Hand-over from the visit to the cell builder, for engineering

The customer builds handling cells for press shops and foundries and sells them under its own name. It needs a six-axis industrial arm that arrives on its own floor pedestal, ready to anchor and plug in. It would take 400 a year.

**What it must do**
- Carry 120 kg at the flange, gripper and bracket included, with the centre of gravity up to 200 mm in front of the flange and 150 mm off its axis.
- Reach at least 2,500 mm from the swivel axis to the wrist centre, and serve machines all round it with no dead sector.
- Turn at 90°/s or more on the three main axes, 150°/s on the next two and 220°/s at the flange.
- Repeat within ±0.5 mm.
- Run 15,000 h in two shifts before a rebuild. Crashes happen, so fitters must be able to exchange a damaged wrist in the cell.

**What it must fit**
- Tool flange to ISO 9409-1-160-6-M10. The customer's gripper needs a face tilted 35.5° to that flange, with two 10 mm guide pins 176 mm apart.
- Robot mounting face 900 to 1,150 mm above the floor, floor area within 2 × 2 m, M20 floor anchors.
- No more than 3,000 kg complete, for their hall crane.
- The customer's controller cabinet: three-phase 400 V, 6 kW average. Shop air at 6 bar, four switched gripper circuits.
- Dust and splashed coolant: IP64.

**Money:** works cost of 38,000 euros, without the cabinet.

**Our side:** we are a medium-sized machine builder with machining, welding, sheet-metal and assembly shops. Foundries, forges, moulders, hardeners, platers, electronics houses and the usual drive and bearing suppliers are on call.

The designer's answer:

**Holding 120 kg nearly three metres out**

I start with the arm stretched level. A 1,000 mm link and a 1,400 mm forearm, on a shoulder 410 mm in front of the swivel axis, put the wrist centre at 2,810 mm. The flange is 210 mm further on. The payload then hangs 2.81 m from the shoulder: 120 × 9.81 × 2.81 = 3,300 N m. My mass estimates are 170 kg for the link at 0.4 m, 172 kg for the forearm at 1.2 m and 81 kg for wrist and hand at 2.4 m. They add 4,600 N m, so the shoulder (A2) must hold about 7,900 N m.

A 36 N m servo motor through 180:1 at 85 % gives 5,500 N m continuously, and the reducer I want is rated at 7,000. The drive alone fails. A counterweight giving 5,000 N m on a half-metre arm would weigh a tonne. A larger motor and reducer would draw that torque from the supply all day, against a 6 kW average. So I balance the shoulder with a pulling hydraulic cylinder and a 2 l gas accumulator, closed in itself.

A 63 mm bore with a 40 mm rod leaves 1,861 mm². At about 150 bar that pulls 28 kN, and with the link level the lever is 178 mm: 5,000 N m. The drive holds the remaining 2,900. With the link 40° back and the forearm stretched forward, the cylinder works against the drive: 3,300 N m from it and about 800 from the load, still under 5,500. In a hot, fast stroke I allow 210 bar. The 96 mm barrel then sees 21 × (96² + 63²)/(96² − 63²) = 53 MPa at its plain bore. Around the oil ports it is about three times that, 160 MPa against S355's 350; fatigue there is still to be worked out.

The swivel (A1) carries no weight in its direction of turning, but about 2,500 kg m² of inertia. Its 13,000 N m peak gives 5 rad/s², so full speed comes in about 0.35 s. Its main bearing is the harder case: at rest I estimate 10,400 N m of tilting, plus 240 for the load's overhang, against a rating of 15,000. Starting A2 at 2.4 rad/s² adds about 2.4 × 2,000 = 4,800, which passes the rating slightly. The bearing takes twice its rating for a moment, but starts come in every cycle. This stays open: the controller must hold A2 under 2.1 rad/s² at full reach, and the customer has yet to agree. A1 and A2 take the same reducer size, and all three main axes the same motor. Buying 800 reducers of one size serves the cost aim better than trimming A1.

The elbow (A3) holds about 3,600 N m with the forearm level, against 4,900 from a reducer one size smaller.

One link arm on the right side carries the forearm. A fork would need a second arm and would stop the forearm from folding past. The reducers' own main bearings make the single side possible.

**Three shafts through one forearm**

Three wrist motors of 12.6 kg each, placed in the wrist, would add 890 N m at the shoulder. I put them behind the elbow, where they help to balance the forearm. The price is three concentric shafts of 35, 25 and 15 mm, and a controller that corrects for axes that turn each other. The shafts run 45 mm above the elbow axis, because the A3 input, 50 mm across, crosses beneath them: 45 − 25 − 17.5 leaves 2.5 mm.

A5 needs 120 × 9.81 × 0.437 = 514 N m for the payload, side offset included; its 105:1 reducer gives 780. A4 sees about 510 with the side offset and has the same reducer size. A6 sees 180 of its 410. Play in gears and belts ahead of a reducer is divided by its ratio, which is why belts and mitre gears are tolerable there.

Inside the wrist, two belts lead to A5 and A6 on pulleys of 22 teeth, 56 mm on the pitch line. A5's peak is 1,900/(105 × 0.85) = 21 N m, a pull of 760 N. Each span, set to 330 N, must go to 380 to stay taut at that peak; the other belts need up to a fifth more too. I put a standard 20 mm belt at about 20 N m, too little for a belt between brake and load. The high-performance grade roughly doubles that without a deeper cover. A standard belt is therefore no spare here.

Belt tension sets bearing life. The A5 pulley's belt lies 72 mm outside its double-row bearing; 440 N there would tilt it with 32 N m. A thin 61810 next to the belt takes the load instead. For the same reason the hollow A6 pulley shaft has its outer bearing in the trunnion, beside its belt. Every seal land in the drive is hardened and ground.

Each shaft is fast in the wrist and plugs into its pulley or coupling on a sliding key. Wrist, extension and shafts come off together after sixteen M10 screws.

**Metal where it earns its weight**

Base and column are ductile iron, sand-cast: they hardly travel, and stiffness matters. Link, forearm, extension, wrist and swing housing are sand-cast A356. At 400 a year, permanent moulds for pieces this size wouldn't pay. Sand asks for about 1.5° of draft, 3 to 4 mm of stock on most seats and main walls of about 10 to 16 mm. The extension's neck, 182 mm outside and 162 inside, carries about 2,300 N m: 10 MPa. It is sized for stiffness.

The link's joint to the A2 reducer is the risky one. Sixteen M16 screws on a 250 mm circle need 13,000/(16 × 0.125 × 0.12) = 54 kN each. I tighten to 240 N m, about 93 kN. Cut straight into A356-T6, M16 threads would be near stripping, so the screws go into steel inserts with an M24 × 1.5 outside thread.

The pedestal is welded from 200 mm square tube and plate. A casting that size would need a large pattern and gain nothing. Its top plates put the robot at 1,025 mm. Turned, bent and laser-cut pieces make up most of the rest.

**Going past the half turn**

A fixed stop would leave a dead sector. A swinging lever between two buffers lets the column run to 185° each way. The cables follow in a bought energy chain round the base's trunk, inside a 740 mm drum, then rise through the column's floor and the hollow link, and pass the elbow in a conduit. Air and the tool cable climb in outer conduits to a rail with a regulator and four valves.

**Putting it together**

Pedestal, base and stop come first. The column is lowered with its A1 reducer on, and the carrier is screwed from inside the trunk. Then come link, counterbalance and forearm. The wrist is built on the bench and plugged in. The A4 and A5 motors shift 4 mm in slots to tension their belts, gauged through the middle motor's bore; that motor goes in last. Gauge cartridges find each axis's zero.

**Check against the note**

- Payload: met by static torque on every axis; A2's acceleration at full reach is limited, and open.
- Reach: met, 2,810 mm against 2,500. All-round working: met, ±185°.
- Speeds: met, 100, 165 and 250°/s against 90, 150 and 220.
- Repeatability and the wrist exchange: to be tested. 15,000 h: not shown; reducer, bearing and belt life must be worked out from the duty cycle.
- Flange and tilted gripper face: met, six M10 on 160 mm; 35.5°, two 10 mm pins 176 mm apart.
- Mounting height: met, 1,025 mm. Floor area: met, 1,580 × 1,780 mm. Anchors: met, twelve M20.
- Mass: met on estimate, 2,570 to 2,700 kg of 3,000; to be weighed.
- 400 V supply and four air circuits: met. 6 kW average and IP64: to be tested.
- Works cost: not costed, so the 38,000 euros are unproven. Shared motors and reducers, sand castings and the welded pedestal serve it.

Some weak spots remain to be settled. The forearm's elbow wall and the wrist body may hold small shrinkage voids, so first castings are to be sectioned. Two inserts beside the cylinder rod's slot have thin walls; their hold must be calculated, or the slot narrowed. With the wrist 60 % full of oil, the A5 mitre gears miss the bath in some attitudes, so the fill must rise or oil be led to them. After a crash at speed the buffers of A1 to A3 must be renewed; I still have to ask the customer about that.

design.py (build123d, millimetres) builds the pieces and their assembly, and ends with product, the parts list, where each made piece names the folder of its shop programs. Its other words: bodies: what moves as one, the first standing still; joins: how the copies of a body hold; joints: a tree, each at 0 in the pose drawn; flexible: thin and springy; stops: copies that meet at the end of a range; loops: pins that close a linkage; couples: gears, screws, belts and cables; followers: pushed along until they touch; cables: drawn only; order: each copy with the way it comes from, and how far; show: about six seconds of the product at work; stands: false if it is held, hung or bolted down; mounted: what a wall, door or bench holds; pushed: stays until it is moved on; in_place: wound, tied or threaded where it sits; yearly: how many are made in a year; spec: the ratings, loads, sizes and flows of such a product; turn: leaves its place by turning; drives: what moves each axis; tools: tool points with their payload; unit: two parts of one bought reducer or screw; tolerances: datums, sizes and fits that matter, by piece. Part 1 of 6:

FILE: design.py
"""Six-axis industrial robot with a long forearm, on its welded pedestal."""

import functools
import math
from collections import namedtuple

from build123d import *


# Axes
A2_OUT, A2_UP = 410, 865
LINK = 1000
A4_UP = 45
FOREARM = 1400
HAND = 210
POSE = {"A1": -46.5, "A2": -21, "A3": 40.5, "A4": 0, "A5": 35, "A6": 0}
RANGE = {"A1": (-185, 185), "A2": (-40, 93), "A3": (-210, 58), "A4": (-350, 350), "A5": (-120, 120), "A6": (-350, 350)}
RATIO = {"A1": 180, "A2": 180, "A3": 180, "A4": 105, "A5": 105, "A6": 71}

# Shop sizes
DRAFT = 1.5
STOCK = 4
BLEND, SMALL_BLEND = 8, 3
LEAD = 0.8
PILOT_PLAY = 0.2
EDGE = 0.5
EDGE_BREAK, SHEET_BREAK = 0.4, 0.25  # on cut edges that a hand meets; on steel plate and along a cast skin it is dressed by hand
FIXTURE_HOLE = 9
PITCH = {3: 0.5, 4: 0.7, 5: 0.8, 6: 1, 8: 1.25, 10: 1.5, 12: 1.75, 16: 2, 20: 2.5, 24: 3}
CLEAR = {3: 3.4, 4: 4.5, 5: 5.5, 6: 6.6, 8: 9, 10: 11, 12: 13.5, 16: 17.5, 24: 26}
CAP_HEAD = {3: (5.5, 2.5), 4: (7, 3), 5: (8.5, 4), 6: (10, 5), 8: (13, 6), 10: (16, 8), 12: (18, 10), 16: (24, 14)}

# Pedestal
PEDESTAL, PEDESTAL_HIGH = 1240, 1000
LEG, TUBE_WALL, TUBE_CORNER = 200, 8, 16
BEAM_WIDE, BEAM_HIGH = 160, 200
TOP_THICK = 30
BED, BED_THICK, BED_HOLE = 860, 25, 300
FOOT_WIDE, FOOT_LONG, FOOT_THICK, FOOT_SHIFT = 520, 1780, 30, -70
SOLE_WIDE, SOLE_LONG, SOLE_THICK = 360, 1500, 20
GUSSET, FOOT_GUSSET, GUSSET_THICK = 230, 110, 12
POST, POST_HIGH, POSTS = 50, 410, [(305, -470), (470, -400)]
LEG_AT = (PEDESTAL - LEG) / 2
LEG_FROM, LEG_TO = FOOT_THICK + SOLE_THICK, PEDESTAL_HIGH - TOP_THICK
BEAM_LONG = PEDESTAL - 2 * LEG
PIPE, PIPE_WALL, PIPE_BEND = 22, 2, 66
PIPE_X, PIPE_OUT, PIPE_FROM, PIPE_TO, PIPE_RUN = -490, 45, 110, 885, 190
PIPE_CLAMPS = (240, 750)
AIR_LONG, AIR_PORT, AIR_PLATE = 290, 15, 12

# Base
BASE_FOOT, BASE_CORNER, BASE_THICK, BASE_RELIEF, BASE_PAD = 780, 125, 26, 2, 72
BASE_BOLT, BASE_SPOT, BASE_PIN = (240, 348), 48, 20
TRUNK, TRUNK_WALL = 372, 16
DRUM, DRUM_WALL, DRUM_FROM, DRUM_TO = 740, 2, 90, 475
DRUM_SPAN = (-58, 89.5)
DRUM_SCREWS = (108, 152)
RIB_ANGLES, RIB_HIGH = (45, 135, 225, 315), 170
FRAME_X, FRAME_Y, FRAME_HIGH = 162, -366, 420
STOP_POST, STOP_POST_AT = 76, 150
PANEL_WIDE, PANEL_FROM, PANEL_THICK = 350, 40, 5
PANEL_SCREWS = (70, 240)
BOX, BOX_DEEP, BOX_WALL, LID_DEEP, BOX_UP = 160, 58, 4, 14, 339
LOOP_RADIUS, HANGER_RADIUS, HANGER_ANGLES, HOLDER_SCREWS = 290, 282, (150, 235), [(0, 48), (0, -48)]
TRAY_WIDE, TRAY_THICK, TRAY_SPAN = 124, 3, (15, 235)
BOX_AT, BOX_SCREW, BOX_FIX = BOX / 2 + 2, 71, (52, 68)
BOX_WASHER = (10, 5.3, 1)  # ISO 7089 M5; it keeps the tips of the box screws off the base
BOARD, BOARD_CORNER, BOARD_THICK, BOARD_FIX, BOARD_UP = (120, 110), 3, 1.6, (32, 29), 15
BOARD_PLUGS, BOARD_DATA_PLUG = [(u, v) for u in (-13, 13) for v in (16, 4, -8)], (0, -20)
LEAD_WAY, LEAD_WAY_AT, LEAD_HOLES = (78, 14), (-3, -66), [(13 * (k - 2.5), 0) for k in (0, 1, 2, 5, 4, 3)]
BRIDGE_THICK, LEVER_Y, LEVER_LONG, LEVER_WIDE, LEVER_THICK = 25, -345, 100, 24, 25
A1_STOP, LEVER_BORE, LEVER_SWING, LEVER_BACKED, BRIDGE_PIN, BRIDGE_PIN_AT = 436, 28, 49, 88, 16, 137
BUFFER, BUFFER_HIGH, BUFFER_SPIGOT, STOP_PIN, STOP_PIN_HIGH, STOP_SPIGOT, SPIGOT_LONG = 56, 32, 36, 40, 34, 30, 8.5

# Mastering. With an axis at zero, the sprung pin of its cartridge is pushed into a notch of the neighbouring link.
GAUGE_REACH, NOTCH, GAUGE_PLATE, GAUGE_ARM_SCREWS = 20, 6, 10, [(-56, 0), (-70, 0)]
A1_GAUGE, A1_GAUGE_UP, A2_GAUGE, A3_GAUGE, GAUGE_Y, A4_GAUGE, A5_GAUGE, A6_GAUGE = (-372, 137), 500, 280, 192, -114, -325, 94, 182

# Column
DISC, DISC_UP, DISC_THICK = 930, 496, 32
CHEEK, CHEEK_FACE, CHEEK_FLOOR, CHEEK_RIM = 516, 170, -72, 17
CHEEK_RIBS, CHEEK_RIB = (0, 45, 90, 135, 180, 202.5, 225, 247.5, 270, 315), 12
WELL_WALL, WELL_LEFT, WELL_RIGHT = 16, 150, -150
A1_FACE, A1_MOTOR, A2_MOTOR = 345, 555, 50
PIVOT = (-400, 778)
PIVOT_FROM, PIVOT_TO, PIVOT_PIN = 62, -130, 60
BRACKET_TOP = 838
SLING_Y = -90
A2_STOP, A2_EAR = 268, -134
CABLE_HOLE, CABLE_HOLE_AT, WELL_HOLE, WELL_HOLE_AT = 80, (70, -275), 50, (-282, -5)
HOOD_AT, HOOD_LONG, HOOD_WIDE, HOOD_HIGH, HOOD_LIP, HOOD_THICK = (105, -300), 170, 136, 70, 24, 2

# Link arm: rows are height, half width, half width of the crown
LINK_FACE, LINK_SHOULDER, LINK_CROWN, LINK_WALL = -195, -335, -425, 13
LINK_ROWS = [(-20, 203, 125), (250, 184, 110), (500, 166, 96), (750, 152, 84), (LINK, 145, 78)]
LINK_FOOT, LINK_HEAD, HEAD_RIM, HEAD_LEDGE, HEAD_RECESS, HEAD_WELL = 414, 300, -328, -290, 266, 192
PILOT = 7
INSERT_M, INSERT_PITCH, INSERT_LONG, INSERT_SUNK = 24, 1.5, 36, 0.5  # steel thread inserts for the A2 carrier's screws
LUG, LUG_BOSS, LUG_FACE = 182, 104, -314
HOLDER_UP = 405
A3_STOP, STOP_LUG, STOP_LUG_END, LINK_RIB, LINK_KNEES = 205, 52, -136, 13, [(1, -20), (-1, 62), (1, 112), (-1, 112)]
HEAD_WASHER = (30, 17, 3)  # ISO 7089 M16, 300 HV

# Counterbalance
BALANCER_Y, BALANCER_BORE, BALANCER_OUT, BALANCER_ROD, BALANCER_PCD = -240, 63, 96, 40, 80
EYE_BORE, EYE_BALL, EYE_WIDE, EYE_HEAD, EYE_REACH, EYE_THREAD, EYE_NUT = 30, 40.7, 22, 19, 74, 36, 12  # DIN ISO 12240-4, series E
CAP_LONG, BARREL_LONG, GLAND_LONG, PISTON_LONG, ROD_LONG, ROD_SUNK, PORT_AT, BREATHER_AT = 44, 326, 24, 36, 394, 12, 298, 34
ACCUMULATOR, ACCUMULATOR_LONG, ACCUMULATOR_DOWN, SADDLE_AT = 136, 230, 124, 170
BALANCER_ROLL = 10  # the cylinder is locked on its rod end so that the accumulator hangs outward, clear of the column's ribs
# Grooves: diameter, from, to. Piston seal ISO 7425-1, guide tape 9.7 x 1.5, rod seal ISO 5597 (it snaps over a low lip on the pressure side), wiper ISO 6195
PISTON_SEAL, PISTON_BAND, ROD_SEAL, ROD_BAND, WIPER = (52, 18, 22.2), (60, 4, 13.7), (50, -12, -4), (43, 5, 14.7), (48, 22, 27)

# Forearm: rows are x, bottom, top, half width, corner radius
ARM_REAR, ARM_FRONT, ARM_FLANGE, ARM_PCD, ARM_PILOT = -165, 540, 248, 228, 176
ARM_ROWS = [(-150, -208, 300, 86, 26), (0, -165, 272, 98, 42), (150, -118, 236, 106, 62), (300, -84, 198, 111, 84), (420, -72, 170, 113, 102), (520, -69, 159, 113, 110)]
ARM_WALL, ELBOW, A3_MOTOR, ARM_SIDE = 12, 348, 118, 120
ARM_WAY, ARM_WAY_AT, ARM_PORT_AT, PORT = 62, (235, 140), (350, 40), 80
ARM_HOSE_AT = (282, 72)  # in the sector that the link arm never covers
ARM_BEARING, A3_PAD = -50, 125
PLATE_WIDE, PLATE_HIGH, PLATE_CORNER, PLATE_THICK, MOTOR_PITCH = 180, 596, 24, 20, 152
PLATE_SCREWS, PLATE_PINS = [(y, z) for y in (-74, 74) for z in (-228, -76, 76, 228)], [(74, -MOTOR_PITCH), (-74, MOTOR_PITCH)]
EXTENSION, TUBE, NECK, TUBE_PCD, TUBE_PILOT = 400, 206, 182, 144, 170
RAIL_AT, RAIL_SLOPE, RAIL_FROM, RAIL_TO, RAIL_WIDE, RAIL_THICK, RAIL_FEET = 322, 12, -350, 610, 144, 5, (-80, 440)
RAIL_LIP, RAIL_POST, REGULATOR_AT, VALVES_AT, RAIL_HOLDER_AT = 32, 40, -305, (-180, -130, 215, 265), 570
TERMINAL_BOX, TERMINAL_DEEP, TERMINAL_AT, TERMINAL_FIX, BRACKET_THICK = 280, 120, (290, -110), 120, 10

# Wrist: rows are x from the wrist centre, left side, half height, corner radius left and right
WRIST_ROWS = [(-312, 88, 88, 74, 22), (-250, 112, 95, 56, 16), (-160, 125, 100, 42, 14), (-60, 129, 102, 34, 14), (30, 130, 103, 30, 14), (112, 130, 103, 30, 14)]
WRIST_NECK, WRIST_NOSE, BELT_FACE, CAP_FACE = 172, 208, -103, 130
FORK_RIGHT, FORK_LEFT, THROAT_ANGLE, PAD_THICK = -86, 102, 123, 6
HUB, HUB_RIGHT, HAND_BARREL, A5_SEAT, A6_SEAT = 200, -82, 166, 56, 140
A5_STATION, A6_STATION, A6_NOSE_BEARING = -250.5, -170.5, -135
COVER_FROM, COVER_HIGH, COVER_DEEP, COVER_WALL, COVER_LIP = -306, 164, 62, 5, 12
COVER_SCREWS = [(x, way * z) for x, z in ((-295, 60), (-205, 72), (-110, 75), (-20, 76), (58, 52)) for way in (1, -1)]
FLANGE, FLANGE_PCD, FLANGE_BORE = 200, 160, 100  # ISO 9409-1-160-6-M10
FLANGE_THICK, FLANGE_HUB = 18, 140

# Wrist drive
A4_TUBE, A5_TUBE, A6_ROD, STEADIES = (35, 28), (25, 17), 15, (300, 700)
MITRE_MODULE, MITRE_TEETH, MITRE_FACE, MITRE_BACK, MITRE_BACKLASH = 2.5, 20, 9, 45, 0.2
BELT_PITCH, BELT_LINE, BELT_THICK, BELT_TOOTH = 8, 0.686, 2.4, 5.15  # HTD 8M
Groove = namedtuple("Groove", "deep root flank tip")
GROOVES = {22: Groove(3.3, 2.68, 11.3, 0.87), 32: Groove(3.6, 2.63, 7, 1.02)}  # ISO 13050 H8M, by number of teeth
ARM_TEETH, ARM_BELT, ARM_BELTS = 32, 20, {"A4": -151, "A5": -177}  # each span is set to 220 N
# The wrist belts lie between brake and load, and are of the high-performance grade, as are their spares. Each span is set to 330 N on A5 and 260 N on A6.
WRIST_TEETH, WRIST_BELT, WRIST_BELTS = 22, 20, {"A5": 135, "A6": 110}
BELT_SPAN, BELT_SLOPE = {"A5": -A5_STATION, "A6": -A6_STATION}, {"A5": 9, "A6": 11}
ROLLER, ROLLER_HIGH, ROLLER_THROW, ROLLER_GRIP, ROLLER_FOOT, MOTOR_SHIFT = 44, WRIST_BELT + 9, 6, 14, 16, 4
Key = namedtuple("Key", "wide high sunk long")
KEY, SLIDING_KEY, SMALL_KEY = Key(6, 4, 2.5, 14), Key(6, 4, 2.5, 25), Key(5, 5, 3, 14)  # DIN 6885-3 and DIN 6885-1
MITRE_KEY, PULLEY_KEY, PRESS, SEAL_PRESS, FLAT, GRUB_LONG = 36, 9, 0.012, 0.08, 2, {4: 10, 5: 8, 6: 10}
SLIP, BOND, STEADY_PLAY, SHIM, COLLAR, SHAFT_LEAD = 0.05, 0.08, 0.3, 0.5, 35, 1
BEARINGS = {"6002": (15, 32, 9), "6202": (15, 35, 11), "3907": (35, 55, 15), "3909": (45, 68, 17), "6305": (25, 62, 17), "61810": (50, 65, 7), "61820": (100, 125, 13)}
# Each lip runs on a land that is hardened to 55 HRC and plunge-ground without lead (DIN 3760); it reaches SEAL_LAND from the seal's back toward the oil
SEAL_LAND, TUBE_SEAL_AT = 12, 23
LIP_SEALS = {"Shaft seal": (50, 72, 8), "Gear shaft seal": (COLLAR, 62, 7), "Trunnion seal": (COLLAR, 56, 10), "A5 tube seal": (25, 35, 7), "A5 input seal": (15, 26, 7), "A6 rod seal": (15, 21, 3)}
NEEDLE_CUP, NEEDLE_WIDE, CUP_PRESS = 21, 12, 0.03  # drawn-cup needle bearing HK 1512, ISO 3245
RETAINER_THICK, RETAINER_SCREW, PULLEY_RETAINER_SCREWS = 3, 39, [(0, 50), (0, -50)]

# Tool bracket
TOOL_PLATE, TOOL_WEB, TOOL_WEB_AT, TOOL_RING, TOOL_RING_THICK, TOOL_DROP, TOOL_SHIFT = 12, 20, 35, 210, 40, 72, 45
TOOL_TILT = 90 - POSE["A2"] - POSE["A3"] - POSE["A5"]
STAY, STAY_LEGS, STAY_BEND, STAY_ANGLE, STAY_FROM, STAY_TURN = 22, (75, 165), 50, 40, 74, -58

# Catalogue units. A reducer's origin is the seat of its case, a motor's the face of its flange; both drive toward +z.
Reducer = namedtuple("Reducer", "flange thick spigot sunk front carrier face case_pcd case_screws case_m carrier_pcd carrier_screws carrier_m bore")
BIG = Reducer(460, 45, 353, 75, 80, 315, 90, 430, 16, 16, 250, 16, 16, 42)
MID = Reducer(334, 35, 284, 55, 62, 253, 72, 311, 24, 10, 222, 20, 16, 42)
SMALL = Reducer(189, 16, 156, 20, 30, 130, 42, 173, 12, 8, 104, 12, 10, 48)
TINY = Reducer(159, 14, 130, 18, 28, 108, 38, 145, 12, 6, 76, 8, 10, 38)
Motor = namedtuple("Motor", "flange thick body corner long spigot pcd m shaft shaft_long key rotor stack")
MAIN_MOTOR = Motor(192, 16, 180, 46, 300, 180, 215, 12, 32, 58, 10, 92, 130)
WRIST_MOTOR = Motor(142, 12, 138, 37, 240, 130, 165, 10, 24, 50, 8, 62, 95)

LINK_SEAT = LINK_FACE - PILOT
A1_SEAT, A2_SEAT, A3_SEAT = A1_FACE + BIG.face, LINK_SEAT + BIG.face, LINK_SEAT + MID.face
WRIST_REAR = A5_STATION - MITRE_BACK - 2 * BEARINGS["6305"][2] - SHIM
A4_SEAT = FOREARM + WRIST_REAR - SMALL.face
TUBE_END = ARM_FRONT + EXTENSION
MOTOR_FACE = ARM_REAR - PLATE_THICK
PIVOT_ANGLE = math.degrees(math.atan2(PIVOT[1] - A2_UP, PIVOT[0] - A2_OUT))
SLOPE = math.tan(math.radians(DRAFT))


# ---------------------------------------------------------------- sketches and features

CUT = Mode.SUBTRACT
CENTRE = [(0, 0)]
WAYS = {"+X": (1, 0, 0), "-X": (-1, 0, 0), "+Y": (0, 1, 0), "-Y": (0, -1, 0), "+Z": (0, 0, 1), "-Z": (0, 0, -1)}


def side(way, x=0, y=0, z=0):
    """The plane through a point that looks that way. Its first axis is x, or y if it looks along x."""
    return Plane((x, y, z), x_dir=(0, 1, 0) if "X" in way else (1, 0, 0), z_dir=WAYS[way])


def radial(angle, radius, z):
    """The plane that touches an upright cylinder; its second axis points up."""
    return Plane((*polar(radius, angle), z), x_dir=(*polar(1, angle + 90), 0), z_dir=(*polar(1, angle), 0))


def polar(radius, angle, about=(0, 0)):
    return (about[0] + radius * math.cos(math.radians(angle)), about[1] + radius * math.sin(math.radians(angle)))


def ring(pcd, count, first=None):
    return [polar(pcd / 2, (180 / count if first is None else first) + 360 * k / count) for k in range(count)]


def four(u, v):
    return [(u, v), (-u, v), (-u, -v), (u, -v)]


def pair(u, v=0):
    return [(u, v), (-u, v)]


def oblong(u0, u1, v0, v1, radius=0):
    return [(u0, v0, radius), (u1, v0, radius), (u1, v1, radius), (u0, v1, radius)]


def centred(wide, high, radius=0):
    return oblong(-wide / 2, wide / 2, -high / 2, high / 2, radius)


def octagon(across, corner, radius=0):
    a, b = across / 2, across / 2 - corner
    return [(u, v, radius) for u, v in ((a, -b), (a, b), (b, a), (-b, a), (-a, b), (-a, -b), (-b, -a), (b, -a))]


def outline(corners):
    """A sketch through corners (u, v) or (u, v, fillet radius)."""
    if sum(a[0] * b[1] - b[0] * a[1] for a, b in zip(corners, [*corners[1:], corners[0]])) < 0:
        corners = corners[::-1]
    points, turns = [Vector(c[0], c[1]) for c in corners], []
    for k, corner in enumerate(corners):
        here = points[k]
        if len(corner) < 3 or not corner[2]:
            turns.append([here])
            continue
        back, on = (points[k - 1] - here).normalized(), (points[(k + 1) % len(points)] - here).normalized()
        half = math.acos(back.dot(on)) / 2
        reach = corner[2] / math.tan(half)
        turns.append([here + back * reach, here + (back + on).normalized() * (corner[2] / math.sin(half) - corner[2]), here + on * reach])
    edges = []
    for turn, following in zip(turns, [*turns[1:], turns[0]]):
        if len(turn) > 1:
            edges.append(Edge.make_three_point_arc(*turn))
        if (turn[-1] - following[0]).length > 1e-6:
            edges.append(Edge.make_line(turn[-1], following[0]))
    return Face(Wire(edges))


def pad(plane, corners, high, draft=0, mode=Mode.ADD):
    """Extrudes a sketch from a plane; draft narrows it as it rises."""
    sketch = outline(corners)
    add(plane * (Solid.extrude_taper(sketch, (0, 0, high), draft) if draft else Solid.extrude(sketch, (0, 0, high))), mode=mode)


def spin(plane, corners, mode=Mode.ADD):
    """Revolves a sketch of (radius, height) about the plane's normal."""
    revolve(plane * (Plane.XZ * outline(corners)), Axis(plane.origin, plane.z_dir), mode=mode)


def boss(plane, d, high, draft=0, edge=0, mode=Mode.ADD):
    """A round boss, d across at its top."""
    spin(plane, [(0, 0), (d / 2 + high * math.tan(math.radians(draft)), 0), (d / 2, high, edge), (0, high)], mode)


def drafted_section(x, y0, y1, z0, z1, right, left):
    """A rounded section across x that is highest on the parting, y = 0."""
    a, b = -y0 * SLOPE, y1 * SLOPE
    return side("+X", x) * outline([(0, z0), (y1, z0 + b, left), (y1, z1 - b, left), (0, z1), (y0, z1 - a, right), (y0, z0 + a, right)])


# A machined feature lies on a face that looks out of the metal; over is the stock that stands above that face, and point the angle of its drill.
Cut = namedtuple("Cut", "kind name face at d depth over inner point", defaults=[140])


def facing(name, face, d, inner=0, over=STOCK + 2, at=CENTRE):
    return Cut("facing", name, face, at, d, 0, over, inner)


def flat(name, face, wide, long, over=STOCK + 2, at=CENTRE):
    return Cut("flat", name, face, at, wide, 0, over, long)


def back_facing(name, face, d, inner, depth, over):
    """The far side of a flange that is depth thick."""
    return Cut("back_facing", name, face, CENTRE, d, depth, over, inner)


def inner_facing(name, face, d, inner, depth, over):
    """The far side of a flange that is depth thick, reached through its bore."""
    return Cut("inner_facing", name, face, CENTRE, d, depth, over, inner)


def lands(name, face, d, angles, over):
    """Short arcs of one cylinder, on the ends of ribs."""
    return Cut("lands", name, face, CENTRE, d, 0, over, angles)


def bore(name, face, d, depth, cored=0, at=CENTRE):
    return Cut("bore", name, face, at, d, depth, 0, cored)


def deep_bore(name, face, d, depth):
    return Cut("deep_bore", name, face, CENTRE, d, depth, 1, 0)


def opening(name, face, d, depth, cored=0, over=1, at=CENTRE):
    return Cut("opening", name, face, at, d, depth, over, cored)


def spot(name, face, at, d, over, hole=0):
    return Cut("spot", name, face, at, d, 0, over, hole)


def mouth(name, face, at, d):
    """A chamfer on the rim of a round recess."""
    return Cut("mouth", name, face, at, d, LEAD, 0, 0)


def rim(name, face, wide, high, radius):
    """The edge break round a plate with rounded corners."""
    return Cut("rim", name, face, CENTRE, wide, EDGE_BREAK, 0, (high, radius))


def drilled(name, face, at, d, depth, over=1):
    return Cut("drilled", name, face, at, d, depth, over, 0)


def reamed(name, face, at, d, depth):
    return Cut("reamed", name, face, at, d, depth, 1, 0)


def tapped(name, face, at, m, depth, pitch=None, over=1):
    return Cut("tapped", name, face, at, m, depth, over, pitch or PITCH[m])


def notch(name, face, at=CENTRE):
    return drilled(f"{name} zero notch", face, at, NOTCH, 0.1)


def stop_seats(name, face, at, spigot, depth):
    """Sockets that take the shear of a stop, and the threads under them."""
    return [bore(f"{name} sockets", face, spigot, SPIGOT_LONG + 0.5, at=at), tapped(f"{name} screws", face.offset(-SPIGOT_LONG - 0.5), at, 16, depth)]


def oil_port(face):
    return [spot("oil plug seat", face, CENTRE, 24, 6), tapped("oil plug", face, CENTRE, 16, 17, 1.5)]


def key_for(d):
    return KEY if d > A6_ROD else SMALL_KEY


def keyway(d):
    """Width of the keyway in a hub with that bore, and its reach from the axis."""
    key = key_for(d)
    return key.wide, d / 2 + key.high - key.sunk + 0.15


def broach(wide, reach, z0, z1):
    pad(side("+Z", z=z0), oblong(0, reach, -wide / 2, wide / 2), z1 - z0, mode=CUT)


def keyseat(name, d, places, key=None):
    """Seats for parallel keys on the +x side of a shaft that lies along z."""
    key = key or key_for(d)
    return Cut("keyseat", name, Plane((d / 2, 0, 0), x_dir=(0, 0, 1), z_dir=(1, 0, 0)), [(z, 0) for z in places], key.wide, key.sunk, 1, key.long + 0.2)


def pilot_drill(cut):
    """Diameter, full depth and length of the point of the drill that makes or starts a hole."""
    d, depth = {"tapped": (cut.d - cut.inner, cut.depth + 2.5 * cut.inner), "reamed": (cut.d - 0.3, cut.depth + 1.5)}.get(cut.kind, (cut.d, cut.depth))
    return d, depth, d / 2 * math.tan(math.radians(90 - cut.point / 2))


def removed(cut):
    r, top, low = cut.d / 2, cut.over, -cut.depth
    if cut.kind == "flat":
        return Solid.extrude(outline(centred(cut.d, cut.inner, 10)), (0, 0, top))
    if cut.kind == "keyseat":
        return Pos(0, 0, low) * Solid.extrude(outline(centred(cut.inner, cut.d, r)), (0, 0, top - low))
    if cut.kind == "lands":
        return Compound([Rot(0, 0, angle - 4) * Solid.revolve(Plane.XZ * outline(oblong(r, r + 20, 0, top)), 8, Axis.Z) for angle in cut.inner])
    d, depth, point = pilot_drill(cut)
    if cut.kind == "facing":
        section = oblong(cut.inner / 2, r, 0, top)
    elif cut.kind in ("back_facing", "inner_facing"):
        section = oblong(cut.inner / 2, r, low - top, low)
    elif cut.kind == "bore":
        section = [(0, low), (r, low), (r, -LEAD), (r + LEAD, 0), (0, 0)]
    elif cut.kind == "mouth":
        section = [(0, 2 * low), (r + low, 2 * low), (r - low, 0), (0, 0)]
    elif cut.kind in ("opening", "spot", "deep_bore"):
        section = oblong(0, r, low, top)
    else:
        section = [(0, -depth - point), (d / 2, -depth), *([(d / 2, low), (r, low)] if d < cut.d else []), (r, top), (0, top)]
    return Solid.revolve(Plane.XZ * outline(section), 360, Axis.Z)


def machine(cuts):
    add([cut.face.location * Pos(*at) * removed(cut) for cut in cuts for at in cut.at], mode=CUT, clean=False)


def break_rims(piece, cuts, *names, longer_than=100):
    """Breaks the long edges round each machined face of those names."""
    def seat(plane, at):
        level = [face for face in piece.faces().filter_by(plane) if plane.contains(face.center(), 0.01)]
        return min(level, key=lambda face: (face.center() - plane.from_local_coords((*at, 0))).length)
    chamfer([edge for cut in cuts if cut.name in names for at in cut.at for edge in seat(cut.face, at).outer_wire().edges() if edge.length > longer_than], EDGE_BREAK)


def threads(cuts):
    return [{"male": False, "d": c.d, "pitch": c.inner, "from": list(c.face.from_local_coords((*at, 0))), "to": list(c.face.from_local_coords((*at, -c.depth)))}
            for c in cuts if c.kind == "tapped" for at in c.at]


# A turned piece starts at a height; its outside and inside are steps of (diameter, height at which the step ends).
# grooves lie outside and recesses inside; leads gives the corners (diameter, height) that have a longer chamfer (radial, axial).
Turned = namedtuple("Turned", "start outside inside grooves recesses leads", defaults=((), (), (), {}))


def turned_section(shape):
    """Half the section, up the outside and down the inside, with every outer corner chamfered."""
    def run(steps):
        ends = [shape.start, *(z for _, z in steps)]
        return [(d / 2, z) for k, (d, _) in enumerate(steps) for z in ends[k:k + 2]]
    points = run(shape.outside) + run(shape.inside or [(0, shape.outside[-1][1])])[::-1]
    section = []
    for k, point in enumerate(points):
        here = Vector(point)
        back, on = Vector(points[k - 1]) - here, Vector(points[(k + 1) % len(points)]) - here
        room = min(back.length, on.length)
        if lead := shape.leads.get((2 * point[0], point[1])):
            section += [tuple(here + way.normalized() * lead[way.X == 0])[:2] for way in (back, on)]
        elif point[0] and on.cross(back).Z > 0 and room > 1.5 * EDGE:
            section += [tuple(here + way.normalized() * (EDGE if room > 2.5 * EDGE else EDGE / 2))[:2] for way in (back, on)]
        else:
            section.append(point)
    return section


def turn(shape):
    spin(Plane.XY, turned_section(shape))
    for d, z0, z1 in shape.grooves:
        spin(Plane.XY, oblong(d / 2, d, z0, z1), CUT)
    for d, z0, z1 in shape.recesses:
        spin(Plane.XY, oblong(0, d / 2, z0, z1), CUT)


def tip_circle(teeth):
    return round(teeth * BELT_PITCH / math.pi - 2 * BELT_LINE, 2)


def groove_flank(teeth):
    """Half of the belt groove on +x: its root, both ends of the straight flank, and the end of the tip radius."""
    groove, r = GROOVES[teeth], tip_circle(teeth) / 2
    along, across = Vector(polar(1, groove.flank)), Vector(polar(1, groove.flank + 90))
    foot = Vector(r - groove.deep + groove.root, 0) + across * groove.root
    beside = foot + across * groove.tip
    rise = along * (math.sqrt((r - groove.tip) ** 2 - beside.dot(across) ** 2) - beside.dot(along))
    return [(r - groove.deep, 0), *[tuple(p)[:2] for p in (foot, foot + rise, (beside + rise).normalized() * r)]]


def belt_dent(teeth, centres, slope, out):
    """Height at mid-span of a line that lies that far outside the pulleys and slopes in from both."""
    return (tip_circle(teeth) / 2 + out) / math.cos(math.radians(slope)) - centres / 2 * math.tan(math.radians(slope))


def case_ring(unit):
    return ring(unit.case_pcd, unit.case_screws)


def carrier_ring(unit):
    return ring(unit.carrier_pcd, unit.carrier_screws)


def motor_seat(name, face, motor):
    return [bore(f"{name} motor spigot", face, motor.spigot, 6, cored=60), tapped(f"{name} motor screws", face, ring(motor.pcd, 4), motor.m, 23)]


# ---------------------------------------------------------------- castings

BASE_BOLTS = four(*BASE_BOLT) + four(*BASE_BOLT[::-1])
BASE_PINS = [(350, 100), (-350, 100)]  # a round and a diamond pin
BASE_FIXTURE = drilled("fixture studs", side("+Z", z=BASE_THICK), four(100, 330) + four(330, 150), FIXTURE_HOLE, BASE_THICK)
TRUNK_ROOF = side("-Z", z=A1_FACE - 33)
BASE_CUTS = [
    facing("feet", side("-Z"), BASE_PAD + 8, over=STOCK + 0.5, at=BASE_BOLTS),
    reamed("locating pins", side("-Z"), [(x, -y) for x, y in BASE_PINS], BASE_PIN, BASE_THICK + 2),
    spot("A1 carrier screw seats", TRUNK_ROOF, carrier_ring(BIG), 26, 4, CLEAR[BIG.carrier_m]),
    facing("trunk top", side("+Z", z=A1_FACE + 5), TRUNK + 10),
    bore("A1 carrier seat", side("+Z", z=A1_FACE + 5), BIG.carrier, 5, cored=150),
    drilled("A1 carrier screws", side("+Z", z=A1_FACE), carrier_ring(BIG), CLEAR[BIG.carrier_m], 34),
    flat("frame tops", side("+Z", y=LEVER_Y, z=FRAME_HIGH), STOP_POST + 8, 74, at=pair(STOP_POST_AT)),
    tapped("bridge screws", side("+Z", y=LEVER_Y, z=FRAME_HIGH), pair(FRAME_X), 16, 29),
    reamed("bridge pins", side("+Z", y=LEVER_Y, z=FRAME_HIGH), pair(BRIDGE_PIN_AT), BRIDGE_PIN, 22),
    spot("foot bolt seats", side("+Z", z=BASE_THICK - 2), BASE_BOLTS, BASE_SPOT, 3),
    mouth("foot bolt seats", side("+Z", z=BASE_THICK), BASE_BOLTS, BASE_SPOT),
    opening("foot bolts", side("-Z"), CLEAR[24], BASE_THICK, at=BASE_BOLTS),
    flat("panel seats", side("-Y", y=FRAME_Y, z=236), STOP_POST + 24, 404, over=22, at=pair(STOP_POST_AT)),
    tapped("panel screws", side("-Y", y=FRAME_Y), [at for z in PANEL_SCREWS for at in pair(FRAME_X, z)], 8, 16),
    lands("shroud seats", side("+Z", z=DRUM_FROM - 1), DRUM - 2 * DRUM_WALL - 0.3, RIB_ANGLES, RIB_HIGH - DRUM_FROM + 2)]
RIB_TOPS = [Plane((*polar(LOOP_RADIUS, angle), RIB_HIGH), x_dir=(*polar(1, angle - 90), 0)) for angle in RIB_ANGLES[:3]]
RIB_CUTS = [*[tapped("shroud screws", radial(angle, DRUM / 2 - DRUM_WALL, 0), [(0, z) for z in DRUM_SCREWS], 8, 18) for angle in RIB_ANGLES], *[tapped("tray screws", top, HOLDER_SCREWS, 8, 17) for top in RIB_TOPS]]


@functools.cache
def base_skin():
    top, r = A1_FACE + 5 + STOCK, TRUNK / 2
    with BuildPart() as skin:
        pad(side("+Z", z=BASE_RELIEF), octagon(BASE_FOOT, BASE_CORNER, 40), BASE_THICK - BASE_RELIEF, 3)
        for x, y in BASE_BOLTS:
            boss(side("-Z", x, y, BASE_RELIEF), BASE_PAD, BASE_RELIEF + STOCK, 10)
        spin(Plane.XY, [(0, 20), (r + 24, 20), (r, 50, 30), (r - 14, top), (0, top)])
        fillet(skin.edges(Select.NEW), BLEND)
        for angle in RIB_ANGLES:
            along = Plane((0, 0, 20), x_dir=(*polar(1, angle), 0))
            pad(along, oblong(r - 14, DRUM / 2 + 6, -16, 16, 6), RIB_HIGH - 20, DRAFT)
            fillet(skin.edges(Select.NEW), BLEND)
            pad(along, oblong(DRUM / 2 - 30, 452, -24, 24, 14), DRUM_FROM - 24, 4)
        # The posts of the A1 stop, each braced to a rib
        for way in (1, -1):
            pad(side("+Z", way * STOP_POST_AT, LEVER_Y + 4, 20), centred(STOP_POST, 74, 13), FRAME_HIGH + STOCK - 20, 1.1)
            fillet(skin.edges(Select.NEW), BLEND)
            pad(side("+Z", way * FRAME_X, 0, 20), oblong(-16, 16, LEVER_Y, -FRAME_X, 6), RIB_HIGH - 24, DRAFT)
    return skin.part


@functools.cache
def base_hollow():
    r = TRUNK / 2 - TRUNK_WALL
    with BuildPart() as hollow:
        spin(Plane.XY, [(0, -10), (r + 3, -10), (r - 13, A1_FACE - 36, 12), (82, A1_FACE - 36), (80, A1_FACE + 12), (0, A1_FACE + 12)])
    return hollow.part


def make_base():
    with BuildPart() as base:
        add(base_skin())
        add(base_hollow(), mode=CUT)
        machine([BASE_FIXTURE, *BASE_CUTS, *RIB_CUTS])
        break_rims(base, BASE_CUTS, "feet", "trunk top", "panel seats")
    return base.part


def on_a2(way, y):
    return side(way, A2_OUT, y, A2_UP)


def stop_angle(radius):
    """The angle about a joint between its stop lug and a buffer when they are 2 degrees apart."""
    return 2 * math.degrees(math.asin((BUFFER + STOP_PIN) / 4 / radius)) + 2


DISC_TOP, DISC_UNDER = DISC_UP + DISC_THICK / 2, DISC_UP - DISC_THICK / 2
DISC_RIGHT = Plane((0, 0, DISC_TOP), x_dir=(1, 0, 0), z_dir=(0, *polar(1, 91)))
A2_BUFFERS = [polar(A2_STOP, 90 - RANGE["A2"][0] + stop_angle(A2_STOP)), polar(A2_STOP, 90 - RANGE["A2"][1] - stop_angle(A2_STOP))]
A2_OIL = [polar(150, 248), polar(150, 67)]
A1_OIL, A2_GAUGE_SCREWS = [(-140, 75)], pair(16, 244)
HANGER_SEATS = [Plane(Pos(0, 0, DISC_UNDER) * Rot(1 if angle < 180 else -1, 0, 0) * Pos(*polar(HANGER_RADIUS, angle)) * Rot(0, 0, angle + 90) * Rot(180, 0, 0)) for angle in HANGER_ANGLES]
HANGER_SCREWS = [(v, u) for u, v in HOLDER_SCREWS]
HOOD_SCREWS = four(HOOD_LONG / 2 - 20, HOOD_WIDE / 2 + HOOD_THICK + HOOD_LIP - 10)
COLUMN_HOLDER = Plane(DISC_RIGHT.location * Pos(240, -315))
HOOD_SEAT = Plane(DISC_RIGHT.location * Pos(*HOOD_AT))
COLUMN_FIXTURE = drilled("fixture studs", side("-Z", z=DISC_UNDER), four(90, 420) + four(345, 255), FIXTURE_HOLE, DISC_THICK)
COLUMN_CUTS = [
    facing("A1 case seat", side("-Z", z=A1_SEAT), BIG.flange + 24, inner=BIG.spigot - 30),
    bore("A1 spigot", side("-Z", z=A1_SEAT), BIG.spigot, BIG.sunk + 2, cored=BIG.spigot - 14),
    tapped("A1 case screws", side("-Z", z=A1_SEAT), case_ring(BIG), BIG.case_m, 30),
    spot("A1 stop seat", side("-Z", A1_STOP, 0, DISC_UNDER + 2), CENTRE, STOP_PIN + 2, 4),
    *stop_seats("A1 stop", side("-Z", A1_STOP, 0, DISC_UNDER + 2), CENTRE, STOP_SPIGOT, 25),
    flat("A1 motor seat", side("+Z", z=A1_MOTOR), 206, 206),
    *motor_seat("A1", side("+Z", z=A1_MOTOR), MAIN_MOTOR),
    bore("A1 seal", side("+Z", z=A1_MOTOR - 6), 72, 28, cored=60),
    spot("A1 oil plug seat", side("+Z", z=A1_MOTOR - 12), A1_OIL, 26, 16),
    tapped("A1 oil plug", side("+Z", z=A1_MOTOR - 12), A1_OIL, 16, 24, 1.5),
    spot("lifting eye seat", side("+Z", PIVOT[0], 20, BRACKET_TOP - 1), CENTRE, 38, 5),
    tapped("lifting eye", side("+Z", PIVOT[0], 20, BRACKET_TOP - 1), CENTRE, 16, 31),
    spot("A1 gauge seat", side("+Z", *A1_GAUGE, A1_GAUGE_UP), CENTRE, 26, 12),
    tapped("A1 gauge", side("+Z", *A1_GAUGE, A1_GAUGE_UP), CENTRE, 8, 21),
    facing("A2 case seat", on_a2("-Y", A2_SEAT), BIG.flange + 8, inner=BIG.spigot - 30, over=28),
    bore("A2 spigot", on_a2("-Y", A2_SEAT), BIG.spigot, BIG.sunk + 2, cored=BIG.spigot - 14),
    drilled("A2 case screws", on_a2("-Y", A2_SEAT), case_ring(BIG), CLEAR[BIG.case_m], 42),
    facing("A2 buffer seats", on_a2("-Y", A2_EAR), 72, at=A2_BUFFERS),
    *stop_seats("A2 buffer", on_a2("-Y", A2_EAR), A2_BUFFERS, BUFFER_SPIGOT, 30),
    flat("A2 gauge seat", on_a2("-Y", GAUGE_Y), 64, 48, over=4, at=[(0, A2_GAUGE_SCREWS[0][1])]),
    tapped("A2 gauge screws", on_a2("-Y", GAUGE_Y), A2_GAUGE_SCREWS, 5, 12),
    facing("pivot boss", side("-Y", PIVOT[0], PIVOT_TO, PIVOT[1]), 120),
    bore("pivot, right wall", side("-Y", PIVOT[0], PIVOT_TO, PIVOT[1]), PIVOT_PIN, 72, cored=0),
    facing("A2 motor seat", on_a2("+Y", A2_MOTOR), 256, over=14),
    *motor_seat("A2", on_a2("+Y", A2_MOTOR), MAIN_MOTOR),
    bore("A2 seal", on_a2("+Y", A2_MOTOR - 6), 72, 30, cored=60),
    spot("A2 case screw seats", on_a2("+Y", CHEEK_FLOOR - 2), case_ring(BIG), 26, 6, CLEAR[BIG.case_m]),
    spot("A2 oil plug seats", on_a2("+Y", 6), A2_OIL, 30, 40),
    tapped("A2 oil plugs", on_a2("+Y", 6), A2_OIL, 16, 32, 1.5),
    facing("pivot washer seat", side("+Y", PIVOT[0], PIVOT_FROM, PIVOT[1]), 90),
    bore("pivot, left wall", side("+Y", PIVOT[0], PIVOT_FROM, PIVOT[1]), PIVOT_PIN - 10, 36, cored=0),
    opening("cable way", side("-Z", *CABLE_HOLE_AT, DISC_UNDER), CABLE_HOLE, DISC_THICK),
    opening("cable way of the well", side("-Z", *WELL_HOLE_AT, DISC_UNDER), WELL_HOLE, DISC_THICK + 3)]
DISC_CUTS = [tapped("hood screws", HOOD_SEAT, HOOD_SCREWS, 6, 12), tapped("hose holder screws", COLUMN_HOLDER, HOLDER_SCREWS, 8, 26), *[tapped("hanger screws", seat, HANGER_SCREWS, 8, 14) for seat in HANGER_SEATS]]
# Folded, and without its pedestal, the robot is slung from two eyes: the one on the rear bracket, and a DIN 580 M20 that is screwed into the cheek for transport only
SLING_SEAT = side("+Z", A2_OUT, SLING_Y, A2_UP + CHEEK / 2 - 4)
SLING_CUTS = [spot("transport eye seat", SLING_SEAT, CENTRE, 41, 5), tapped("transport eye", SLING_SEAT, CENTRE, 20, 34)]


def cheek_outline(inset):
    """The cheek seen along A2: a circle that stands on the disc by an upright and a slanted tangent."""
    r, slant = CHEEK / 2 - inset, 41
    low = DISC_UP + inset * 1.6
    foot = A2_OUT + (r - (A2_UP - low) * math.cos(math.radians(slant))) / math.sin(math.radians(slant))
    return [(A2_OUT - r, low, 12), (foot, low, 12), (A2_OUT + r, A2_UP - r * math.tan(math.radians(45 - slant / 2)), r), (A2_OUT + r, A2_UP + r, r), (A2_OUT - r, A2_UP + r, r)]


def well_outline(inset):
    """The walls round the A1 motor, seen from above."""
    return [(166 - inset, WELL_RIGHT + inset), (166 - inset, WELL_LEFT - inset), (-190 + inset / 3, WELL_LEFT - inset, 70 - inset), (-350, 54 - inset * 1.3), (-350, -84 + inset * 1.3), (-130, WELL_RIGHT + inset, 200)]


@functools.cache
def column_skin():
    r, thin = DISC / 2, (DISC / 2 + 5) * math.tan(math.radians(1))
    with BuildPart() as skin:
        pad(side("+X", -r - 5), [(0, DISC_UNDER), (r + 5, DISC_UNDER + thin), (r + 5, DISC_TOP - thin), (0, DISC_TOP), (-r - 5, DISC_TOP - thin), (-r - 5, DISC_UNDER + thin)], DISC + 10)
        boss(side("+Z", z=DISC_UNDER - 5), DISC, DISC_THICK + 10, mode=Mode.INTERSECT)
        boss(side("+Z", z=A1_SEAT - STOCK), BIG.flange + 8, DISC_UP - A1_SEAT)
        spin(Plane.XY, [(0, DISC_UP), (200, DISC_UP), (200, 536, 22), (120, 546), (0, 546)])
        pad(side("+Z", z=DISC_UP), well_outline(0), 420)
        bracket = [(-325, DISC_UP), (-325, BRACKET_TOP, 16), (-478, BRACKET_TOP, 52), (-428, DISC_UP)]
        for corners, right, left in ((cheek_outline(0), STOCK - A2_SEAT, CHEEK_FACE), (bracket, 90, 60)):
            pad(side("-Y"), corners, right, 1.1)
            pad(side("+Y"), [(u, -v, *rest) for u, v, *rest in corners], left, 1.1)
        boss(side("-Y", PIVOT[0], -80, PIVOT[1]), 104, STOCK - PIVOT_TO - 80, DRAFT)
        fillet(skin.edges(Select.NEW), BLEND)
        boss(side("+Y", PIVOT[0], 50, PIVOT[1]), 80, PIVOT_FROM + STOCK - 50, DRAFT)
        for u, v in A2_BUFFERS:
            spin(side("-Y", A2_OUT + u, 0, A2_UP + v), [(0, -28), (20, -28, 10), (33, 0), (30, STOCK - A2_EAR), (0, STOCK - A2_EAR)])
            fillet(skin.edges(Select.NEW), BLEND)
        # Ribs that brace the cheek on the outside of both walls
        for (x0, z0), (x1, z1) in (((162, 858), (-24, 706)), ((-14, 704), (162, 530)), ((-18, 712), (-18, 500)), ((-190, 707), (-10, 707))):
            along = Plane((x0, WELL_LEFT - 4, z0), x_dir=(x1 - x0, 0, z1 - z0), z_dir=(0, 1, 0))
            pad(along, oblong(0, math.hypot(x1 - x0, z1 - z0), -9, 9), 21, 4)
        for (x0, z0), (x1, z1) in (((156, 850), (30, 790)), ((156, 745), (30, 675)), ((156, 640), (30, 540)), ((32, 796), (32, 520)), ((149, 884), (149, 505))):
            along = Plane((x0, WELL_RIGHT + 4, z0), x_dir=(x1 - x0, 0, z1 - z0), z_dir=(0, -1, 0))
            pad(along, oblong(0, math.hypot(x1 - x0, z1 - z0), -9, 9), 32, 4)
        # The ledge along the top of the right wall
        ledge = Plane((34, 0, 780), x_dir=(1, 0, -0.05), z_dir=(0.05, 0, 1))
        pad(ledge, [(0, WELL_RIGHT + 8), (0, WELL_RIGHT - 24), (-110, WELL_RIGHT - 24, 200), (-352, PIVOT_TO + 6, 6), (-352, -86), (-150, WELL_RIGHT + 12)], 14)
    return skin.part

@functools.cache
def column_well():
    """The well of the A1 motor, the tops of its walls, the hollow of the rear bracket and the room of the A1 reducer."""
    with BuildPart() as well:
        pad(side("+Z", z=DISC_TOP + 2), well_outline(WELL_WALL), 430)
        pad(side("-Y", y=30), [(-340, 530), (-340, 760), (-310, 760), (-310, BRACKET_TOP - 24), (-452, BRACKET_TOP - 24, 30), (-412, 530)], 90)
        pad(side("-Y", y=WELL_LEFT + 5), [(170, 930), (170, 875), (-22, 720), (-322, 720), (-322, 840), (-360, 840), (-360, 930)], WELL_LEFT + 5)
        pad(side("-Y"), [(170, 930), (170, 908), (30, 800, 60), (-322, 818), (-322, 840), (-360, 840), (-360, 930)], 5 - WELL_RIGHT)
        boss(on_a2("-Y", WELL_LEFT + 10), CHEEK + 1, WELL_LEFT + 10 - A2_SEAT + STOCK, mode=CUT)
        spin(Plane.XY, [(0, DISC_UP), (198, DISC_UP), (198, 545, 22), (0, 545)], CUT)
        pad(side("+Z", z=540), centred(202, 202, 20), A1_MOTOR + STOCK - 540, 3, CUT)
        r = BIG.spigot / 2 - STOCK
        spin(Plane.XY, [(0, A1_SEAT - 20), (r, A1_SEAT - 20), (r, 522, 6), (32, 522), (32, A1_MOTOR + 20), (0, A1_MOTOR + 20)])
    return well.part


@functools.cache
def column_cheek():
    """The ribbed hollow round the A2 motor, and the room of the A2 reducer."""
    deep = CHEEK_FACE + 5 - CHEEK_FLOOR
    with BuildPart() as cheek:
        pad(side("-Y", y=CHEEK_FACE + 5), cheek_outline(CHEEK_RIM), deep, 1)
        spin(on_a2("+Y", 0), [(0, -90), (195, -90), (193, -24, 20), (126, A2_MOTOR - 8), (124, A2_MOTOR + STOCK), (0, A2_MOTOR + STOCK)], CUT)
        for angle in CHEEK_RIBS:
            x, z = polar(1, angle)
            rib = Plane((A2_OUT, 0, A2_UP), x_dir=(x, 0, z), z_dir=(-z, 0, x)).offset(-CHEEK_RIB / 2)
            pad(rib, [(110, -90), (440, -90), (440, CHEEK_FACE - 4), (240, CHEEK_FACE - 4), (130, A2_MOTOR), (110, A2_MOTOR)], CHEEK_RIB, mode=CUT)
        boss(side("+Z", z=DISC_UP), 404, 50, edge=22, mode=CUT)
        r = BIG.spigot / 2 - STOCK
        spin(on_a2("+Y", 0), [(0, A2_SEAT - 30), (r + 1, A2_SEAT - 30), (r - 1, -31), (118, 16), (32, 16), (32, A2_MOTOR + 20), (0, A2_MOTOR + 20)])
    return cheek.part


def make_column():
    with BuildPart() as column:
        add(column_skin())
        add(column_well(), mode=CUT)
        add(column_cheek(), mode=CUT)
        machine([COLUMN_FIXTURE, *COLUMN_CUTS, *SLING_CUTS, *DISC_CUTS])
        break_rims(column, COLUMN_CUTS, "A1 case seat", "A1 motor seat", "A2 buffer seats", "pivot boss", "pivot washer seat")
    return column.part


LUG_AT = polar(LUG, PIVOT_ANGLE)
LINK_STOPS = [(0, -A2_STOP), (0, A3_STOP - LINK)]
LINK_HOLDER = side("-Y", 0, LINK_CROWN - 4, HOLDER_UP)
LINK_FIXTURE = drilled("fixture studs", side("+Y", y=LINK_FACE), pair(60, 172) + pair(30, -835), FIXTURE_HOLE, 20)
LUG_SEAT, LUG_SCREWS = side("-Y", LUG_AT[0], LUG_FACE, LUG_AT[1]), ring(57, 2)
LINK_EARTH = side("-Y", 0, LINK_FACE - 26, -60)
EARTH_CUTS = [tapped("earth screw", LINK_EARTH, CENTRE, 8, 11)]
LINK_CUTS = [
    bore("A2 carrier seat", side("+Y", y=LINK_FACE), BIG.carrier, PILOT),
    tapped("A2 thread inserts", side("+Y", y=LINK_SEAT), carrier_ring(BIG), INSERT_M, INSERT_LONG + 2 * INSERT_PITCH, INSERT_PITCH)._replace(point=180),  # flat floors keep them blind and oil-tight
    bore("A3 carrier seat", side("+Y", 0, LINK_FACE, LINK), MID.carrier, PILOT),
    drilled("A3 carrier screws", side("+Y", 0, LINK_SEAT, LINK), carrier_ring(MID), CLEAR[MID.carrier_m], LINK_SEAT - HEAD_LEDGE + STOCK + 1),
    facing("stop lugs", side("+Y", y=STOP_LUG_END), STOP_LUG + 16, at=LINK_STOPS),
    notch("A2 and A3", side("+Y", y=STOP_LUG_END), [(0, -A2_GAUGE), (0, A3_GAUGE - LINK)]),
    facing("A3 screw ledge", side("-Y", 0, HEAD_LEDGE, LINK), HEAD_RECESS - 10, inner=HEAD_WELL - 10),
    facing("lug", LUG_SEAT, 70),
    bore("rod pin, outer ear", LUG_SEAT, 42, 56),
    tapped("rod pin screws", LUG_SEAT, LUG_SCREWS, 6, 12),
    bore("rod pin, inner ear", side("+Y", LUG_AT[0], LINK_FACE, LUG_AT[1]), EYE_BORE - 2, 35),
    flat("hose holder seat", LINK_HOLDER, 60, 140),
    tapped("hose holder screws", LINK_HOLDER, HOLDER_SCREWS, 8, 21)]


def link_section(z, half, crown, wall=0):
    face, top = LINK_FACE - wall, LINK_CROWN + wall
    corners = [(half - wall, face, wall), (half - wall - 7, LINK_SHOULDER + wall * 0.4, 70 - wall), (crown - wall * 0.4, top, 45 - wall)]
    return side("+Z", z=z) * outline(corners + [(-x, y, r) for x, y, r in corners[::-1]])


@functools.cache
def link_skin():
    with BuildPart() as skin:
        loft([link_section(*row) for row in LINK_ROWS])
        pad(side("+X", -200), [(HEAD_RIM + 3, LINK + 10), (HEAD_RIM + 3, 950, 150), (LINK_CROWN - 10, 815), (LINK_CROWN - 10, LINK + 10)], 400, mode=CUT)
        boss(side("-Y", 0, LINK_FACE, LINK), LINK_HEAD - 7, LINK_FACE - HEAD_RIM, DRAFT, 6)
        spin(side("-Y", y=LINK_FACE), [(0, 0), (LINK_FOOT / 2, 0), (LINK_FOOT / 2 - 1, 19, 5), (151, 19, 6), (149, 54, 10), (102, 54, 10), (92, 26, 10), (0, 26)])
        boss(side("-Y", LUG_AT[0], LINK_FACE, LUG_AT[1]), LUG_BOSS, LINK_FACE - LUG_FACE + 2, DRAFT, 5)
        pad(side("-Y", 0, LINK_CROWN + 4, HOLDER_UP), centred(44, 124, 10), 12, 5)
        fillet(skin.edges(Select.NEW), SMALL_BLEND)
        pad(side("-Y", 0, LINK_CROWN + 4, 110), centred(120, 110, 6), 7, 5)
        pad(side("+Y", 0, LINK_CROWN - 2, 555), centred(110, 110, 8), 9, 5, CUT)
        spin(side("-Y", 0, LINK_CROWN, 695), [(20, -3), (34, -3), (32, 5), (22, 5)])
        for _, v in LINK_STOPS:
            pad(side("+Y", 0, LINK_FACE, -v), centred(STOP_LUG + 16, STOP_LUG + 12, 12), 26, 3)
            pad(side("+Y", 0, LINK_FACE + 20, -v), centred(STOP_PIN + 1.5, STOP_LUG, 8), STOP_LUG_END + STOCK - LINK_FACE - 20, DRAFT)
            fillet(skin.edges(Select.NEW), 2.5)
    return skin.part


@functools.cache
def link_hollow():
    with BuildPart() as hollow:
        loft([link_section(z - 15 * (z < 0) - 20 * (z == LINK), half, crown, LINK_WALL) for z, half, crown in LINK_ROWS])
        boss(side("-Y", 0, LINK_FACE, LINK), LINK_HEAD - 6, LINK_FACE - HEAD_LEDGE + STOCK + 3, mode=CUT)
        boss(side("-Y", y=LINK_FACE), 330, 56, edge=20, mode=CUT)
        boss(side("-Y", LUG_AT[0], LINK_FACE, LUG_AT[1]), LUG_BOSS + 12, LINK_FACE - LUG_FACE + 4, mode=CUT)
        # Knees tie the side walls to the A2 carrier's seat; a cross rib backs each stop lug
        for way, z in LINK_KNEES:
            pad(side("+Z", z=z), [(way * x, y) for x, y in ((70, LINK_FACE), (210, LINK_FACE), (210, -390), (70, -245))], LINK_RIB, mode=CUT)
        for _, v in LINK_STOPS:
            pad(side("-Y", 0, LINK_FACE, -v), centred(400, LINK_RIB), 70, mode=CUT)
        ledge, floor = -HEAD_LEDGE + STOCK, -LINK_SEAT + 22
        spin(side("-Y", z=LINK), [(0, floor), (HEAD_WELL / 2 - 4, floor, 14), (HEAD_WELL / 2, ledge), (HEAD_RECESS / 2 - 3, ledge), (HEAD_RECESS / 2 + 2, -LINK_CROWN), (0, -LINK_CROWN)])
        pad(side("-Y", y=LINK_CROWN + 50), [(0, 728, 58), (100, 900), (-100, 900)], 56)
        # The slot that the counterbalance rod swings in, and the way to its pin
        pad(side("-Y", LUG_AT[0], BALANCER_Y + 23, LUG_AT[1]), [(42, -90), (42, 42, 40), (-20, 56, 20), (-60, 100), (-90, 100), (-90, -90)], 46)
        boss(side("-Y", LUG_AT[0], LINK_FACE, LUG_AT[1]), 42, LINK_FACE - BALANCER_Y - EYE_WIDE / 2 - 1.5, mode=CUT)
        boss(side("-Y", LUG_AT[0], LUG_FACE - 2, LUG_AT[1]), 76, 110)
    return hollow.part


def make_link_arm():
    with BuildPart() as link:
        add(link_skin())
        add(link_hollow(), mode=CUT)
        machine([LINK_FIXTURE, *EARTH_CUTS, *LINK_CUTS])
        break_rims(link, LINK_CUTS, "hose holder seat")
    return link.part


A3_BUFFERS = [polar(A3_STOP, RANGE["A3"][1] + stop_angle(A3_STOP) - 90), polar(A3_STOP, RANGE["A3"][0] - stop_angle(A3_STOP) - 90)]
RAIL_SEAT = Plane(Pos(0, 0, RAIL_AT) * Rot(0, RAIL_SLOPE, 0))
ARM_BACK = side("-X", ARM_REAR, 0, A4_UP)
A3_OIL = [side("-Z", 0, -68, 7 - ELBOW / 2), side("-Z", 50, -68, 15 - ELBOW / 2)]
A3_GAUGE_SEAT, A3_GAUGE_SCREWS = side("-Z", 0, GAUGE_Y - GAUGE_PLATE / 2, 8 - ELBOW / 2), pair(40)
ARM_HOSE, ARM_OUTLET = side("-Y", ARM_HOSE_AT[0], -ARM_SIDE, ARM_HOSE_AT[1]), side("+Y", ARM_WAY_AT[0], ARM_SIDE, ARM_WAY_AT[1])
ARM_CUTS = [
    facing("A3 case seat", side("-Y", y=A3_SEAT), ELBOW + 10, inner=MID.spigot - 30),
    facing("A3 buffer seats", side("-Y", y=A3_SEAT), 72, at=A3_BUFFERS),
    bore("A3 spigot", side("-Y", y=A3_SEAT), MID.spigot, MID.sunk + 2, cored=MID.spigot - 16),
    tapped("A3 case screws", side("-Y", y=A3_SEAT), case_ring(MID), MID.case_m, 24),
    *stop_seats("A3 buffer", side("-Y", y=A3_SEAT), A3_BUFFERS, BUFFER_SPIGOT, 30),
    bore("A3 seal", side("-Y", y=-58), 72, 18, cored=60),
    opening("cable way, right", ARM_HOSE, ARM_WAY, 36),
    flat("A3 motor seat", side("+Y", y=A3_MOTOR), 220, 220, over=A3_PAD - A3_MOTOR + 2),
    *motor_seat("A3", side("+Y", y=A3_MOTOR), MAIN_MOTOR),
    opening("cable way, left", ARM_OUTLET, ARM_WAY, 50),
    bore("core port", side("+Y", ARM_PORT_AT[0], ARM_SIDE, ARM_PORT_AT[1]), PORT, 11, cored=PORT - 12),
    flat("motor plate seat", ARM_BACK, 2 * (STOCK - A3_SEAT), PLATE_HIGH - 50, over=12),
    tapped("motor plate screws", ARM_BACK, PLATE_SCREWS, 8, 18),
    reamed("motor plate pins", ARM_BACK, PLATE_PINS, 8, 12),
    flat("pulley retainer seat", side("-X", ARM_BEARING, 0, A4_UP), 86, 128),
    bore("pulley bearing", side("-X", ARM_BEARING, 0, A4_UP), *BEARINGS["3909"][1:]),
    opening("shaft way", side("-X", ARM_BEARING + BEARINGS["3909"][2], 0, A4_UP), 61, 5),
    tapped("pulley retainer screws", side("-X", ARM_BEARING, 0, A4_UP), PULLEY_RETAINER_SCREWS, 6, 15),
    facing("front flange", side("+X", ARM_FRONT, 0, A4_UP), ARM_FLANGE + 10, inner=ARM_PILOT - 30),
    bore("extension pilot", side("+X", ARM_FRONT, 0, A4_UP), ARM_PILOT, 8, cored=ARM_PILOT - 12),
    tapped("extension screws", side("+X", ARM_FRONT, 0, A4_UP), ring(ARM_PCD, 16), 10, 23),
    *[cut for port in A3_OIL for cut in (spot("A3 oil plug seat", port, CENTRE, 24, 14), tapped("A3 oil plug", port, CENTRE, 16, 36, 1.5))],
    flat("A3 gauge seat", A3_GAUGE_SEAT, 116, 28, over=9),
    tapped("A3 gauge screws", A3_GAUGE_SEAT, A3_GAUGE_SCREWS, 5, 12),
    facing("rail seats", RAIL_SEAT, 60, at=[(u, 0) for u in RAIL_FEET]),
    tapped("rail screws", RAIL_SEAT, [(u, 0) for u in RAIL_FEET], 12, 24)]


@functools.cache
def arm_skin():
    with BuildPart() as skin:
        loft([drafted_section(x, -half, half, z0, z1, r, r) for x, z0, z1, half, r in ARM_ROWS])
        extrude(drafted_section(ARM_REAR - STOCK, -PLATE_WIDE / 2, PLATE_WIDE / 2, A4_UP - 262, A4_UP + 262, 24, 24), 28)
        spin(side("+X", ARM_FRONT, 0, A4_UP), [(0, -60), (ARM_FLANGE / 2 - 18, -60), (ARM_FLANGE / 2, -34), (ARM_FLANGE / 2, STOCK), (0, STOCK)])
        spin(side("-Y"), [(0, -80), (ELBOW / 2 - 30, -80, 30), (ELBOW / 2 + 2, 0), (ELBOW / 2 - 2, STOCK - A3_SEAT), (0, STOCK - A3_SEAT)])
        pad(side("+Z", ARM_REAR - STOCK, 0, -80), [(0, 40), (0, -PLATE_WIDE / 2), (1.5, -145), (-20, -145), (-20, 40)], 160, mode=CUT)
        pad(side("+Y", y=60), centred(210, 210, 26), A3_PAD - 60, 3)
        fillet(skin.edges(Select.NEW), BLEND)
        for u, v in A3_BUFFERS:
            boss(side("-Y", u, -30, v), BUFFER, STOCK - A3_SEAT - 30, 2)
            fillet(skin.edges(Select.NEW), BLEND)
        for face in (ARM_OUTLET, ARM_HOSE):
            boss(face.offset(40 - ARM_SIDE), ARM_WAY + 22, ARM_SIDE - 40, 3, 4)
            fillet(skin.edges(Select.NEW), BLEND)
        boss(side("+Y", ARM_PORT_AT[0], 60, ARM_PORT_AT[1]), PORT + 20, ARM_SIDE - 60, 3, 4)
        fillet(skin.edges(Select.NEW), BLEND)
        for u, v in A3_BUFFERS:
            pad(Plane((0, -60, 0), x_dir=(u, 0, v), z_dir=WAYS["-Y"]), [(155, -40), (A3_STOP + 4, -26), (A3_STOP + 4, 26), (155, 40)], -A3_SEAT - 63, 2)
        for u in RAIL_FEET:
            boss(Plane(RAIL_SEAT.location * Pos(u, 0, -80)), RAIL_POST, 80 + STOCK)
    return skin.part
